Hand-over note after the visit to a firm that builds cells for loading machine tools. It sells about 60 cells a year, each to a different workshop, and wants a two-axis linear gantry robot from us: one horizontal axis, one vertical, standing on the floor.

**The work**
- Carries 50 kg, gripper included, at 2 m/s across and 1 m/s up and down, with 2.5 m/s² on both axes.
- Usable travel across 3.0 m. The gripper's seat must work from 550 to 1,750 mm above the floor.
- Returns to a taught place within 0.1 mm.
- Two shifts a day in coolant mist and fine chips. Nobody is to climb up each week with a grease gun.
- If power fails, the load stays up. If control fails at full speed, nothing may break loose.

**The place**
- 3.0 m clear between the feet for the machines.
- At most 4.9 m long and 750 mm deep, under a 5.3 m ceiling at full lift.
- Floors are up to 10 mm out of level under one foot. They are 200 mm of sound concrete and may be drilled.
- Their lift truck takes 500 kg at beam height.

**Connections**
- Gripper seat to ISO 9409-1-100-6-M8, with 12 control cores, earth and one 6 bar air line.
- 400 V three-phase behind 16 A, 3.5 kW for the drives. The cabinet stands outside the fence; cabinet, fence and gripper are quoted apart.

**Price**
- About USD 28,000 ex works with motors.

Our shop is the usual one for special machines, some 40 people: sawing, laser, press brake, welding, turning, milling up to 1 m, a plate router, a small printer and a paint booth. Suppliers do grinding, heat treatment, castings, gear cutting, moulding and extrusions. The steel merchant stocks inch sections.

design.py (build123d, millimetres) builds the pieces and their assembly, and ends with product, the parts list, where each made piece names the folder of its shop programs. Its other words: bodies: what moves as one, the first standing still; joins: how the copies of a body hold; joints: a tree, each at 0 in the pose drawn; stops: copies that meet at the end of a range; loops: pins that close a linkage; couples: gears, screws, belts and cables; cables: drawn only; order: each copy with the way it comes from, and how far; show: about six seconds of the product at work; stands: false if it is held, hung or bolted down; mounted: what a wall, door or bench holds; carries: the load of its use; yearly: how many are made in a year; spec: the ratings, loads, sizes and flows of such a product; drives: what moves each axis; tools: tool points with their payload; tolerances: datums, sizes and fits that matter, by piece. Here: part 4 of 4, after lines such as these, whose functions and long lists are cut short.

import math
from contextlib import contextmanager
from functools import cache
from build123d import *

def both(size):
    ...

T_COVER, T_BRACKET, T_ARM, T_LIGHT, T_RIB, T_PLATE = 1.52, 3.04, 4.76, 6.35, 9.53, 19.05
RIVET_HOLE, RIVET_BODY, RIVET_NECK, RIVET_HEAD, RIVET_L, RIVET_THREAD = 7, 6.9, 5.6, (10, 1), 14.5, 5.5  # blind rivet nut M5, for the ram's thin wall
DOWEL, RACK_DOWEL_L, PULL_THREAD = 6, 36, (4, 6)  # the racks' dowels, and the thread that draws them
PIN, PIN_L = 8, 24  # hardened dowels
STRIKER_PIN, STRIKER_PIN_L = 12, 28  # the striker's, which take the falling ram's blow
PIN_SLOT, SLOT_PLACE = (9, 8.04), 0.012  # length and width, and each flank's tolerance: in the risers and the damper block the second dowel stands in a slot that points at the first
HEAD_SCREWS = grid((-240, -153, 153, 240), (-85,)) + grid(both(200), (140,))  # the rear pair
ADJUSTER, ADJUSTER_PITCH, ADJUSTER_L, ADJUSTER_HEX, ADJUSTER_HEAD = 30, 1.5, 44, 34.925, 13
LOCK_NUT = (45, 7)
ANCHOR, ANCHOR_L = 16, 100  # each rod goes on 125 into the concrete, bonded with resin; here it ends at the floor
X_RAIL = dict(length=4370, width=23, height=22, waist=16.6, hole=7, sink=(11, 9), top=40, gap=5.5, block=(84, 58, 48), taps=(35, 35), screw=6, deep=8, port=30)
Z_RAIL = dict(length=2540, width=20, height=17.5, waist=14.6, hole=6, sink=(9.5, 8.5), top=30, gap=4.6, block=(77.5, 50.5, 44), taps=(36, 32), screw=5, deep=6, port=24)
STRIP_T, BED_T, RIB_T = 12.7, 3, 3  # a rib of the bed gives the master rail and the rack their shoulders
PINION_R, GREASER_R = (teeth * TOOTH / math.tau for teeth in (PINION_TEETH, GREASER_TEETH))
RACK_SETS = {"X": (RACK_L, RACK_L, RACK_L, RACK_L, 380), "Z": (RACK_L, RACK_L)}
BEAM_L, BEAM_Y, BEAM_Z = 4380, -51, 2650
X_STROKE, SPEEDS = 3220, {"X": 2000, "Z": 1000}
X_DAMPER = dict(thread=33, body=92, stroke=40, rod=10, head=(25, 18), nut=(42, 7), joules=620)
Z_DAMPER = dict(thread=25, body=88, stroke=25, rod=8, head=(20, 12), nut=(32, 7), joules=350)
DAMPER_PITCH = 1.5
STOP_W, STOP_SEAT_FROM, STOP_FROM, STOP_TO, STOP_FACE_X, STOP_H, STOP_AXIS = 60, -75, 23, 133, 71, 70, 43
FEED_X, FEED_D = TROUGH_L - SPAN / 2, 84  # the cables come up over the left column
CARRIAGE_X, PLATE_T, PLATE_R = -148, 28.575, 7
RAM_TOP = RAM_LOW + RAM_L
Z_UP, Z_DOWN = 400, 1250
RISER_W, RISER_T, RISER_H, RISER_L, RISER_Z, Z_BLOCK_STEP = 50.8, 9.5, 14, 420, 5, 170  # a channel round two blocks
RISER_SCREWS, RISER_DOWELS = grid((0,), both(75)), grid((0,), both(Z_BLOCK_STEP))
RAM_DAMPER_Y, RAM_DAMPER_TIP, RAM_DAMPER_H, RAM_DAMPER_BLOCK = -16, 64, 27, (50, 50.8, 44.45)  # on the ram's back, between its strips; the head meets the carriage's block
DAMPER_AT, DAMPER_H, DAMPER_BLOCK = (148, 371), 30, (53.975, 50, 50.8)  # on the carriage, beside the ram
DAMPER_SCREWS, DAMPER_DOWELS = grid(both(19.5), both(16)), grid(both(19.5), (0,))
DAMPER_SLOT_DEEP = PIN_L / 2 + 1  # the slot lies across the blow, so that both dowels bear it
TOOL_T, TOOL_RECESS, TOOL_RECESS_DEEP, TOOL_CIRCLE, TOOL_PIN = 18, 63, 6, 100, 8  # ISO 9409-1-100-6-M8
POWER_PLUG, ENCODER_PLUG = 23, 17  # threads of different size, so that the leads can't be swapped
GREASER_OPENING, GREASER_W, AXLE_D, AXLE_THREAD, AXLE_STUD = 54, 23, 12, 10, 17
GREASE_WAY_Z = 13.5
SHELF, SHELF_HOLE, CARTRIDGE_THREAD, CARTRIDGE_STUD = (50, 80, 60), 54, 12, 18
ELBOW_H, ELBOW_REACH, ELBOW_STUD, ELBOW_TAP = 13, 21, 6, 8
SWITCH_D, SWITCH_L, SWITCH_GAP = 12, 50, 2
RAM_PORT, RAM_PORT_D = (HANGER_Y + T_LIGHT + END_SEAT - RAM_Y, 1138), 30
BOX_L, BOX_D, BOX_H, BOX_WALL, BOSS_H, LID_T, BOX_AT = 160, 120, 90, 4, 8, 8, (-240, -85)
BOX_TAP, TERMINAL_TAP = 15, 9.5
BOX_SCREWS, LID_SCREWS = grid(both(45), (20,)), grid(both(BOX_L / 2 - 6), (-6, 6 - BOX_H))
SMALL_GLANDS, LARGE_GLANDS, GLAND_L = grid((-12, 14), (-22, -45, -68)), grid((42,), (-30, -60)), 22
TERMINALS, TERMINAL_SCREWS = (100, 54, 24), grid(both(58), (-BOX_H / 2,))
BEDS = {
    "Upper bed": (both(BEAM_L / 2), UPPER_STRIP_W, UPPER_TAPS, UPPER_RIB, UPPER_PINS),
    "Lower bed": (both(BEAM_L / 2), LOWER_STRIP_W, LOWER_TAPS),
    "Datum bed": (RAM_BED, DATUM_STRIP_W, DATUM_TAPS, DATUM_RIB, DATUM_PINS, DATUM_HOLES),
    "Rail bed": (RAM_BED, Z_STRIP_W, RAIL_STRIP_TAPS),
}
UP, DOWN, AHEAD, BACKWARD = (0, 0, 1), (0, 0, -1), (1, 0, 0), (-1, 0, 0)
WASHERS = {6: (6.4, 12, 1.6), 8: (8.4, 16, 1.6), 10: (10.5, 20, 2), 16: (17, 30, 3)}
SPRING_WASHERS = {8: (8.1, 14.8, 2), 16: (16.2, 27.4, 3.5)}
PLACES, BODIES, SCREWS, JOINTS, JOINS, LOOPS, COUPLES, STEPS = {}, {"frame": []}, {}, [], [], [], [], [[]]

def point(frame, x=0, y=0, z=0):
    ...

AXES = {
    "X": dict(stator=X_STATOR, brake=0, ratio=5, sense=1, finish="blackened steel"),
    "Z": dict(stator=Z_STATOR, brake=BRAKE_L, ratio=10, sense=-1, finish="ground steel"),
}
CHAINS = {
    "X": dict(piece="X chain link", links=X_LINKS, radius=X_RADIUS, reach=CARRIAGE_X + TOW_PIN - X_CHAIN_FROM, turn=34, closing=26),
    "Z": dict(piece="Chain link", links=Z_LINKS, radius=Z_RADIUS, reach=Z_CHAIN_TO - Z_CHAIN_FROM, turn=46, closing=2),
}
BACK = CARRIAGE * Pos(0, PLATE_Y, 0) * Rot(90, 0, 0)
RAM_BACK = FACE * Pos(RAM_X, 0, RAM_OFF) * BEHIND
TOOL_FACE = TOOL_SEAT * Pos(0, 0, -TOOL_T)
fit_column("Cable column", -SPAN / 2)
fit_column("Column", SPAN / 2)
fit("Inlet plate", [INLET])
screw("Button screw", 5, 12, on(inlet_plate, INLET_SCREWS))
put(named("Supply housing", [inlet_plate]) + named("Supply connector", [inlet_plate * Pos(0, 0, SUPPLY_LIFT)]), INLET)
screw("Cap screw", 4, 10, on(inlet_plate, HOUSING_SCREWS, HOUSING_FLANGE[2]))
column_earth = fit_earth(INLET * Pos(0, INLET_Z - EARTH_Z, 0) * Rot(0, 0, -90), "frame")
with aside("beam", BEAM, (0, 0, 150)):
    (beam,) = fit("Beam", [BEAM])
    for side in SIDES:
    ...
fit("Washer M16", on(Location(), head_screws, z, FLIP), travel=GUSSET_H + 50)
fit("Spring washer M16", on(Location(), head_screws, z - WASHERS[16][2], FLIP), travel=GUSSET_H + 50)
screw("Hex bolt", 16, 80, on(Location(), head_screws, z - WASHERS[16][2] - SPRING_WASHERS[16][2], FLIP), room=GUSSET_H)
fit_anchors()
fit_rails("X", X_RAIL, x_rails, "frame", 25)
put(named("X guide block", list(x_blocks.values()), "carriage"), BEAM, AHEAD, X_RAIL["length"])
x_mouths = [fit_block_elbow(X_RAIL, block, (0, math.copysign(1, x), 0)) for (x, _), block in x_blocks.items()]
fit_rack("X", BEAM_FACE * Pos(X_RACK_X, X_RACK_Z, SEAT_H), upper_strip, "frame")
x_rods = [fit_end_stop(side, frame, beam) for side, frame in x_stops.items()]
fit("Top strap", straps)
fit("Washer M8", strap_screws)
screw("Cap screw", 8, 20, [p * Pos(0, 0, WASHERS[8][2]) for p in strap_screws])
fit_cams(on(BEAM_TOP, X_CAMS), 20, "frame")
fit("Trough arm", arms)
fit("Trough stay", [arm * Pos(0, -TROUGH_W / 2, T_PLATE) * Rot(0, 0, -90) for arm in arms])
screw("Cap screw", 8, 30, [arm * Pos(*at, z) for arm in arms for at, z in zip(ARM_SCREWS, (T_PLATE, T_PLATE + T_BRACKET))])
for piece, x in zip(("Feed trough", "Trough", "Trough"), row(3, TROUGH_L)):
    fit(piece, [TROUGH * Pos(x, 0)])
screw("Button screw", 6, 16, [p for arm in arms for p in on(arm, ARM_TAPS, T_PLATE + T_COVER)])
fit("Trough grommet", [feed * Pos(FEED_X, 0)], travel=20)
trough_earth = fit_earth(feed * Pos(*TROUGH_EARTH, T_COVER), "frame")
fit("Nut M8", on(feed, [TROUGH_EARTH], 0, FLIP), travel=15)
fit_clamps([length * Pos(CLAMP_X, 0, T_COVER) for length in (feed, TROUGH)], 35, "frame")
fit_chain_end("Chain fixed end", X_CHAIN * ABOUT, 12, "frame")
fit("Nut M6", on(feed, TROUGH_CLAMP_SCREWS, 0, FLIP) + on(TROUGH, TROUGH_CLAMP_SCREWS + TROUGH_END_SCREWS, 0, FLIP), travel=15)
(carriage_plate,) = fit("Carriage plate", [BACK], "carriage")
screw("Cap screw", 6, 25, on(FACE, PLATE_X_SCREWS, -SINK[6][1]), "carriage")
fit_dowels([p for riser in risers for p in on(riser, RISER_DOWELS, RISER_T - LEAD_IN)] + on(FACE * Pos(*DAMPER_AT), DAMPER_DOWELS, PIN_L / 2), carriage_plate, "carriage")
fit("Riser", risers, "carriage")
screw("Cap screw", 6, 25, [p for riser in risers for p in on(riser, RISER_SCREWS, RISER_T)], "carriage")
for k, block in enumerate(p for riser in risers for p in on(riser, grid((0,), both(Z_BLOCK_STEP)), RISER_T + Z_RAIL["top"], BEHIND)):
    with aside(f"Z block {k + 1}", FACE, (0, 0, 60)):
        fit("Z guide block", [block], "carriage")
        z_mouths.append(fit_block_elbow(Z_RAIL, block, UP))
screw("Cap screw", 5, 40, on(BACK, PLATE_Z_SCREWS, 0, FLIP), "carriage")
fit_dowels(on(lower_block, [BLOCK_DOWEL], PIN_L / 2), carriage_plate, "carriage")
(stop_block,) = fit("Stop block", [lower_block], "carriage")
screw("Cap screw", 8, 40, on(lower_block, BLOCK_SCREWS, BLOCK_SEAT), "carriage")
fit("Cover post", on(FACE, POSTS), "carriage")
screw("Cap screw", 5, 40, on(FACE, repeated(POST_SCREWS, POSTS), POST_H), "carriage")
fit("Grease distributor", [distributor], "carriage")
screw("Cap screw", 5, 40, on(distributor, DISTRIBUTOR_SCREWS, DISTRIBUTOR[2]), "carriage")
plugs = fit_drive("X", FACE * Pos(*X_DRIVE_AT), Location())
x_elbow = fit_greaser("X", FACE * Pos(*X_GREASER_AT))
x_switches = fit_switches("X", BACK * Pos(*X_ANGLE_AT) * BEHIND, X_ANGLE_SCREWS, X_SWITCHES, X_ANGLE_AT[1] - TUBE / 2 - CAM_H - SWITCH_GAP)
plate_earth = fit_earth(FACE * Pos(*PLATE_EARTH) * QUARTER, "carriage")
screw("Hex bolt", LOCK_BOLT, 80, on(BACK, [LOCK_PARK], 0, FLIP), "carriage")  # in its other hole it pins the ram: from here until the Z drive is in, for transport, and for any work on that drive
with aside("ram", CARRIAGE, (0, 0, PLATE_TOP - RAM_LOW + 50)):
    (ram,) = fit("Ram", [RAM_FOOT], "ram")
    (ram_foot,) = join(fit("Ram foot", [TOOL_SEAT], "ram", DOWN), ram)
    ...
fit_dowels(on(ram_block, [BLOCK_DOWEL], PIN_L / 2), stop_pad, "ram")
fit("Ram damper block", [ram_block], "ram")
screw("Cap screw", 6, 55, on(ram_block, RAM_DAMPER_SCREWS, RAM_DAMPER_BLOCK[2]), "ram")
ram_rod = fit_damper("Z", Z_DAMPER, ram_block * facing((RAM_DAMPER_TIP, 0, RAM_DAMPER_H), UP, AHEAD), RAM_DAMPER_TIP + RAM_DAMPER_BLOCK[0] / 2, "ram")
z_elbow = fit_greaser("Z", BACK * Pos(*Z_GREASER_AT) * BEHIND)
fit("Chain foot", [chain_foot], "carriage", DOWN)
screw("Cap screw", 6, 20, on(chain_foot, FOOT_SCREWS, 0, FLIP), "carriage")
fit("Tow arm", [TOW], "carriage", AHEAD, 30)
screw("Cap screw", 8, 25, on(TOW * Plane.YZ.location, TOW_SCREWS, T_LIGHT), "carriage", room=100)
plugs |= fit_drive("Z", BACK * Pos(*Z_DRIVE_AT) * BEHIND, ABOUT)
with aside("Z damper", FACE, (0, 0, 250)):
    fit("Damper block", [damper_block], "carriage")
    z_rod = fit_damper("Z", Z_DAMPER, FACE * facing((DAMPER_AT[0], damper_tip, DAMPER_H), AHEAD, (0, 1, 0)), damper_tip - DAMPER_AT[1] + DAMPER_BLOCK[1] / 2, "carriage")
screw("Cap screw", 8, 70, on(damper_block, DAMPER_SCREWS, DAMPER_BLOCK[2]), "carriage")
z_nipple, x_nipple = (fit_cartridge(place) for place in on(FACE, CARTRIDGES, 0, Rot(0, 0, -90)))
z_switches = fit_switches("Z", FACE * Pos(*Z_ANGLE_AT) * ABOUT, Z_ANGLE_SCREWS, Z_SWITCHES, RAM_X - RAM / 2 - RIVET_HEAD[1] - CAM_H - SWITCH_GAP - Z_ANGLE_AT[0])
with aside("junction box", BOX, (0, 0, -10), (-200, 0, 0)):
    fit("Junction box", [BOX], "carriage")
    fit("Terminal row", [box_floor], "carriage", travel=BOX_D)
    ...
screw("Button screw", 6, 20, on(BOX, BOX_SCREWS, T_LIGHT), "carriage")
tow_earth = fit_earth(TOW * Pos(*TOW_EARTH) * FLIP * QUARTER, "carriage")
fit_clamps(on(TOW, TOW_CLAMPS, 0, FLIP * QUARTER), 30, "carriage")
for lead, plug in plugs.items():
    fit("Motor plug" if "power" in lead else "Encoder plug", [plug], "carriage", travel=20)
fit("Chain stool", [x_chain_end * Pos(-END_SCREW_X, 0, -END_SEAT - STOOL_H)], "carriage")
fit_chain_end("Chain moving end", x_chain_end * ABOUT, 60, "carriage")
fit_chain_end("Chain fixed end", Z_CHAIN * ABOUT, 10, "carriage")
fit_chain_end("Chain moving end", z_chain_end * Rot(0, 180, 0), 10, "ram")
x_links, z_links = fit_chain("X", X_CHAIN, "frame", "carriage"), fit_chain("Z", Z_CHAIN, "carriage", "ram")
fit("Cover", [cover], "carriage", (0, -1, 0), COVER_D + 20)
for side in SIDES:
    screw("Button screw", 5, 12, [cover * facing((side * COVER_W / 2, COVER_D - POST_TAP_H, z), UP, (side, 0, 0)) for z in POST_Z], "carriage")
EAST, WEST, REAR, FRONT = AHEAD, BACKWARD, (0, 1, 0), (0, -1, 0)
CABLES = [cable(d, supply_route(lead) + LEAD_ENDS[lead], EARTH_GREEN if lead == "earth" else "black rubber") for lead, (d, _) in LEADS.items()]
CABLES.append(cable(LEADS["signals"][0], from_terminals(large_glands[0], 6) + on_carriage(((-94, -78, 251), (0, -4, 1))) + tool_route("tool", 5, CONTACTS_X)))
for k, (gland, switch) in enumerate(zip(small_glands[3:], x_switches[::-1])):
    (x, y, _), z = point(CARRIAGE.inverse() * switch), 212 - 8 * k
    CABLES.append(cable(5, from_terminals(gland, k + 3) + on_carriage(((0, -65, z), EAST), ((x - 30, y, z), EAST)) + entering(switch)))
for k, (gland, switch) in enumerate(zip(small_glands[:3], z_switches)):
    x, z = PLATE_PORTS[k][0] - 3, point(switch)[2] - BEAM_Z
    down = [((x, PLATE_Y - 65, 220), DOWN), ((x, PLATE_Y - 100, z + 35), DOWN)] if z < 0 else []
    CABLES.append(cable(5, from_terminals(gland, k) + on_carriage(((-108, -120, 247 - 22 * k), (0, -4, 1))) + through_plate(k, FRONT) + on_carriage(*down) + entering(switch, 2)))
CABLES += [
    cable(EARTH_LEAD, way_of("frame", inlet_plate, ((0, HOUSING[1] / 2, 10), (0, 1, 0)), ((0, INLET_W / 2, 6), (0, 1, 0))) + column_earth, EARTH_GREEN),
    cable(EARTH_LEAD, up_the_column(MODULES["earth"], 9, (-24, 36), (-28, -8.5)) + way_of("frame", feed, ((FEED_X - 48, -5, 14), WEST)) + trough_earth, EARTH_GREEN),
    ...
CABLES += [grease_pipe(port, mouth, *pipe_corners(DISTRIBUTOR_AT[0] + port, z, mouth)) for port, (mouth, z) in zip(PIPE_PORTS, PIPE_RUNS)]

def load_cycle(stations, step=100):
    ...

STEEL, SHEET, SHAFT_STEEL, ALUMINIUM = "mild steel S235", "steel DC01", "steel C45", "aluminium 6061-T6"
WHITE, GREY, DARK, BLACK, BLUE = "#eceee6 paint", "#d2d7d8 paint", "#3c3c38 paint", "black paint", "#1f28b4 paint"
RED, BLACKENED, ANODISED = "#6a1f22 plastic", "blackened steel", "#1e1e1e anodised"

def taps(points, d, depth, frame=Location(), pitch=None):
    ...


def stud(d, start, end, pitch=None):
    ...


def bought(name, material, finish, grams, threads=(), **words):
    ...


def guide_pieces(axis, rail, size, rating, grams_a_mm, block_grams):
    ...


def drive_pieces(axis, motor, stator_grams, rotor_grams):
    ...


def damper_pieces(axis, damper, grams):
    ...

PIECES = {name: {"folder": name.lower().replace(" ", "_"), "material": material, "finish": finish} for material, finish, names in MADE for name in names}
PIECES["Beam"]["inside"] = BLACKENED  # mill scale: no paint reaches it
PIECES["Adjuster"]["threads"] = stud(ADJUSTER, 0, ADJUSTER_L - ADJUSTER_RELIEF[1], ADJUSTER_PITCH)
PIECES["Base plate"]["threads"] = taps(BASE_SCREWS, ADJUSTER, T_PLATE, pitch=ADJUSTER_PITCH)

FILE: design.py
PIECES["Head plate"]["threads"] = taps(HEAD_SCREWS, ADJUSTER, T_PLATE, pitch=ADJUSTER_PITCH)
GREASING_SET, ENCLOSURE = "polyurethane greasing pinion module 2, 18 teeth, on its axle", "junction box 160 x 120 x 90 with lid, IP65"
BEARING = "double-row angular contact ball bearing 3205-2RS, 25 x 52 x 20.6, 14 kN static"
SUPPLY = "power inlet for the cabinet's cable, size 24B, sealed, with two locking levers and keyed pin modules: 400 V 16 A for X (4) and for Z with its brake (6), earth, 2 encoders (8 each), 27 signals, 1 air"
RING_TERMINAL = "crimp ring terminal M8, yellow, 4-6 mm2"
PIECES["Stop face"]["threads"] = taps([(STOP_AXIS, 0)], X_DAMPER["thread"], T_PLATE, pitch=DAMPER_PITCH)
PIECES["Damper block"]["threads"] = taps([(0, DAMPER_H)], Z_DAMPER["thread"], DAMPER_BLOCK[1], Plane.XZ.offset(-DAMPER_BLOCK[1] / 2).location, DAMPER_PITCH)
PIECES["Ram damper block"]["threads"] = taps([(0, RAM_DAMPER_H)], Z_DAMPER["thread"], RAM_DAMPER_BLOCK[0], Plane.YZ.offset(-RAM_DAMPER_BLOCK[0] / 2).location, DAMPER_PITCH)
box_mouth = Plane.XZ.offset(-BOX_D / 2).location
PIECES |= {
    **{
        name: bought("steel-filled epoxy resin for moulding guideway seats, 160 MPa", "resin", finish, 0.002 * (ends[1] - ends[0]) * width * BED_T)
        for (name, (ends, width, *_)), finish in zip(BEDS.items(), (DARK, DARK, WHITE, WHITE))
    },
    **guide_pieces("X", X_RAIL, 25, 26.5, 3.21, 510),
    **guide_pieces("Z", Z_RAIL, 20, 17.8, 2.21, 300),
    **{f"{axis} rack": bought(f"helical rack module 2, 24 x 24, hardened and ground, matched set of {len(lengths)} lengths, {sum(lengths)} in all", SHAFT_STEEL, AXES[axis]["finish"], 4 * sum(lengths)) for axis, lengths in RACK_SETS.items()},
    "Pinion": bought("helical pinion module 2, 30 teeth, bore 32 H7 with keyway, case-hardened and ground", "case-hardening steel 16MnCr5", "ground steel", 530),
    "Greasing pinion": bought(GREASING_SET, "TPU", "#b03020 plastic", 20),
    "Greaser axle": bought(GREASING_SET, "steel", "zinc steel", 70, stud(AXLE_THREAD, 0, AXLE_STUD) + taps([(0, 0)], 6, ELBOW_TAP, Pos(0, 0, AXLE_STUD - ELBOW_TAP))),
    "Elbow": bought("grease line elbow, M6 stud to 6 mm tube", "brass", "nickel", 8, stud(6, 0, -ELBOW_STUD)),
    "Block elbow": bought("swivel grease line elbow, M6 stud to 4 mm tube", "brass", "nickel", 8, stud(6, 0, -ELBOW_STUD)),
    "Grease distributor": bought("progressive grease distributor with 9 metered outlets and tube fittings", "zinc steel", "zinc steel", 420),
    "Grease cartridge": bought("automatic lubricator 250 cm3, self-contained, with piston pump, 30 bar, and 6 mm tube outlet", "PP", "#1f28b4 plastic", 480, stud(CARTRIDGE_THREAD, 0, -CARTRIDGE_STUD)),
    **drive_pieces("X", "AC servo motor 400 V 1.5 kW, 4.8 N m, 3000 rpm, with thermal protector and 17 bit absolute encoder", 3600, 2000),
    **drive_pieces("Z", "AC servo motor 400 V 2 kW, 6.4 N m, 3000 rpm, with thermal protector, 24 V 13 N m spring brake and 17 bit absolute encoder", 4100, 2400),
    "Motor plug": bought("circular servo power plug M23, 6 poles, keyed, 630 V 20 A, for 9 to 12.5 mm screened cable", "zinc", "nickel", 90, taps([(0, 0)], POWER_PLUG, 10.5, pitch=1)),
    "Encoder plug": bought("circular encoder plug M17, 12 poles, keyed, 60 V 3 A, for 6.5 to 9 mm screened cable", "zinc", "nickel", 45, taps([(0, 0)], ENCODER_PLUG, 10.5, pitch=1)),
    **{chain["piece"]: bought(f"energy chain 32 x 77, pitch 56, radius {chain['radius']}, with crossbars that open, self-supporting to 2 m", "PA6-GF30", "black plastic", 60) for chain in CHAINS.values()},
    "Chain fixed end": bought("end bracket with pins and strain-relief comb for an energy chain", "PA6-GF30", "black plastic", 40),  # each lead is tied to both combs; the ties are not drawn
    "Chain moving end": bought("end bracket with bores and strain-relief comb for an energy chain", "PA6-GF30", "black plastic", 40),
    "Cable clamp": bought("half of a split strain relief block for seven leads", "PA6", "black plastic", 25),
    "Trough grommet": bought(f"rubber grommet for an {FEED_D} mm hole, 1.5 mm panel", "rubber", "black rubber", 10),
    "Ram grommet": bought(f"rubber grommet for a {RAM_PORT_D} mm hole, 3 mm panel", "rubber", "black rubber", 4),
    "Supply housing": bought(SUPPLY, "aluminium", "grey paint", 190),
    "Supply connector": bought(SUPPLY, "PC", "grey plastic", 150),
    "Tool connector": bought("panel connector for the gripper, keyed: sockets for 12 signals 24 V 2 A and earth, 1 air", "PC", RED, 60),
    "Insert frame": bought("flanged die-cast frame 110 x 70 for an insert, with pegs for the hood's levers", "aluminium", BLACK, 110),
    "Junction box": bought(
        ENCLOSURE, "PC", "white plastic", 330,
        taps(BOX_SCREWS, 6, BOX_TAP, Pos(0, 0, -BOX_TAP)) + taps(LID_SCREWS, 4, 12, box_mouth) + taps(TERMINAL_SCREWS, 4, TERMINAL_TAP, box_mouth * Pos(0, 0, BOX_D - BOX_WALL - BOSS_H))
        + [tap for d, points in ((12, SMALL_GLANDS), (16, LARGE_GLANDS)) for tap in taps(points, d, BOX_WALL, Plane.YZ.offset(BOX_L / 2 - BOX_WALL).location, 1.5)],
    ),
    "Junction box lid": bought(ENCLOSURE, "PC", "white plastic", 90),
    "Terminal row": bought("16 double-deck terminal blocks 24 V 10 A on a 35 mm rail", "PA6", "grey plastic", 220),
    "Gland M12": bought("cable gland M12 x 1.5 for 3 to 6.5 mm cable", "PA6", "black plastic", 4, stud(12, 0, -6, 1.5)),
    "Gland M16": bought("cable gland M16 x 1.5 for 5 to 10 mm cable", "PA6", "black plastic", 7, stud(16, 0, -6, 1.5)),
    "Proximity switch": bought("inductive proximity switch M12 x 1, 4 mm, PNP, normally closed, 24 V 200 mA", "brass", "nickel", 30, stud(SWITCH_D, 0, SWITCH_L - 5, 1)),
    **damper_pieces("X", X_DAMPER, 620),
    **damper_pieces("Z", Z_DAMPER, 320),
    "Bearing inner ring": bought(BEARING, "bearing steel", "ground steel", 55),
    "Bearing outer ring": bought(BEARING, "bearing steel", "ground steel", 125),
    "Bore circlip": bought("bore circlip DIN 472 52 x 2, groove 55 x 2.15", "spring steel", BLACKENED, 9, flexible=True),
    "Shaft circlip": bought("shaft circlip DIN 471 25 x 1.2, groove 23.9 x 1.3", "spring steel", BLACKENED, 2, flexible=True),
    "Pinion key": bought("parallel key DIN6885 B 10 x 8 x 28, steel C45", SHAFT_STEEL, "bright steel", 17.5),
    "Reducer key": bought("parallel key DIN6885 A 6 x 6 x 70, steel C45", SHAFT_STEEL, "bright steel", 19.5),
    "Rack dowel": bought(f"hardened dowel pin {DOWEL} m6 x {RACK_DOWEL_L} with M4 pulling thread, steel, ISO 8735", "steel", "ground steel", 7.4),
    "Dowel pin": bought(f"hardened dowel pin {PIN} m6 x {PIN_L}, steel, ISO 8734", "steel", "ground steel", 9.4),
    "Striker dowel": bought(f"hardened dowel pin {STRIKER_PIN} m6 x {STRIKER_PIN_L}, steel, ISO 8734", "steel", "ground steel", 24.8),
    "Anchor": {"bought": f"ROD M{ANCHOR}x{ANCHOR_L}", "finish": BLACKENED},
    "Lock nut": bought("slotted lock nut KM6, M30 x 1.5", "steel", BLACKENED, 43, taps([(0, 0)], ADJUSTER, LOCK_NUT[1], pitch=ADJUSTER_PITCH)),
    **{f"Nut M{d}": {"bought": f"ISO4032 M{d}"} for d in (6, 8, 10, 12)},
    "Nut M16": {"bought": "ISO4032 M16", "finish": BLACKENED},
    "Thin nut M12x1": {"bought": "ISO4035 M12x1"},
    **{f"Washer M{d}": {"bought": f"ISO7089 M{d}", "finish": BLACKENED} for d in WASHERS},
    **{f"Spring washer M{d}": bought(f"spring lock washer M{d}, DIN 127 B, {bore} x {outside} x {t}", "spring steel", BLACKENED, 0.0062 * (outside**2 - bore**2) * t) for d, (bore, outside, t) in SPRING_WASHERS.items()},
    "Rivet nut": bought("blind rivet nut M5, flat head, sheet 3-5.5, steel", "zinc steel", "zinc steel", 2, taps([(0, 0)], 5, RIVET_THREAD, Pos(0, 0, -RIVET_L))),  # its neck folds to a collar behind the wall; drawn straight
    "Earth lug": bought(RING_TERMINAL, "copper, tinned", "tin", 2.2),
    "Earth lug sleeve": bought(RING_TERMINAL, "pvc", "yellow plastic", 0.2),
    **SCREWS,
}
X_RANGE, Z_RANGE = [x - CARRIAGE_X for x in both(X_STROKE / 2)], [-Z_DOWN, Z_UP]
PAYLOAD = 50

product = {
    "name": "Two-axis gantry robot",
    "yearly": 60,
    "pieces": PIECES,
    "bodies": BODIES,
    "joins": JOINS,  # a screw in metal that has no spring washer goes in with medium threadlocker, which is not listed here
    "joints": [
        {"name": "X", "type": "slide", "on": "frame", "moves": "carriage", "at": point(BACK), "axis": list(EAST), "range": X_RANGE},
        {"name": "Z", "type": "slide", "on": "carriage", "moves": "ram", "at": point(RAM_BACK), "axis": list(UP), "range": Z_RANGE},
        *JOINTS,
    ],
    "stops": [
        *({"joint": "X", "at": at, "between": [carriage_plate, rod]} for at, rod in zip(X_RANGE, x_rods)),
        {"joint": "Z", "at": -Z_DOWN, "between": [striker, z_rod]},
        {"joint": "Z", "at": Z_UP, "between": [ram_rod, stop_block]},
    ],
    "loops": LOOPS,
    "couples": COUPLES,

    # Motor torque x ratio x 0.95 over the pinion's radius; three times that at the peak. On Z that is 61 and 181 N m at the reducer, and 130 on the brake, which holds 4080 N, 2.9 times ram and payload.
    # The ranges end at first touch; the shock absorbers' strokes are free beyond them. The limit switches trip 99 and 88 ahead on X, and 60 ahead of the lower and 70 of the upper end of Z.
    # Unbraked from full speed, with the rotors, X brings 490 J and the falling ram 160 J; with the drives still pushing at their peak, 580 and 300, and the rising ram 230.
    "drives": [
        {"joint": "X", "by": ["X motor-1", "X motor rotor-1"], "rated": 715, "peak": 2150, "speed": SPEEDS["X"], "brake": False},
        {"joint": "Z", "by": ["Z motor-1", "Z motor rotor-1"], "rated": 1900, "peak": 5700, "speed": SPEEDS["Z"], "brake": True},
    ],
    "tools": [{"on": "Tool plate-1", "at": point(TOOL_FACE), "payload_kg": PAYLOAD}],
    "carries": [{"on": ["Tool plate-1"], "newtons": round(9.81 * PAYLOAD)}],
    # Earth, 6 mm2: from the connector to a stud on the column, one in the feed trough and, through the X chain, one on the tow arm; from the carriage plate through the Z chain to the ram's hanger.
    # Troughs, tow arm, carriage plate, cover, hanger and ram are bare where they are screwed together. Each motor and the tool connector have an earth core in their lead.
    # X power, 4 x 1.5 mm2 screened with earth: X servo drive, 400 V, 4.5 A rated, 13.5 A peak, to the X motor.
    # Z power, 4 x 1.5 mm2 and 2 x 0.75 mm2: Z servo drive, 400 V, 5.2 A rated, 15.6 A peak, to the Z motor; its brake output, 24 V 0.9 A, to the brake.
    # X encoder and Z encoder, 3 pairs each: 5 V 0.2 A and serial data from each drive's encoder input.
    # Signals, 25 x 0.25 mm2: 24 V behind a 2 A fuse, on three cores each way, to the junction box; from there three switches an axis (home, and two limits that open)
    # to the controller's inputs, 10 mA each, and 12 cores with earth on to the tool connector for the gripper's valves and sensors.
    # Air, 8 mm tube, 6 bar: straight through to the tool connector.
    # Grease: the upper cartridge feeds the Z rack; the lower feeds the distributor, and that the X rack and, by a pipe each, the eight guide blocks.
    # The stop button on the cabinet opens a safety relay: both axes ramp down, the brake drops, and then the drives' torque is removed.
    "cables": CABLES,
    "tolerances": {
        "Riser": {"features": [{"at": [x, RISER_DOWELS[1][1], RISER_T / 2], "place": SLOT_PLACE} for x in both(PIN_SLOT[1] / 2)]},
        "Damper block": {"features": [{"at": [DAMPER_DOWELS[1][0], y, DAMPER_SLOT_DEEP / 2], "place": SLOT_PLACE} for y in both(PIN_SLOT[1] / 2)]},
    },
    "order": STEPS[0],
    "show": load_cycle([(0, 0), (-1300, 0), (-1300, -900), (-1300, 0), (1500, 0), (1500, -900), (1500, 0), (0, 0)]),
    "stands": False,
    "mounted": [name for name in BODIES["frame"] if name.startswith(("Anchor", "Levelling pad"))],
    "spec": {
        "grams": 830000,
        "size": [BEAM_L + 2 * T_ARM, None, BEAM_Z + RAM_TOP],
        "volts": 400,
        "watts": 3500,
        "flows": [{"of": "grease", "bar": 1, "in": point(x_elbow, z=-2), "out": point(PLACES["Greasing pinion"][0], GREASER_R - 5, 0, GREASE_WAY_Z), "bore": 1.5}],
        "mates": [["Tool plate-1", f"PCD {TOOL_CIRCLE}"]],
    },
}
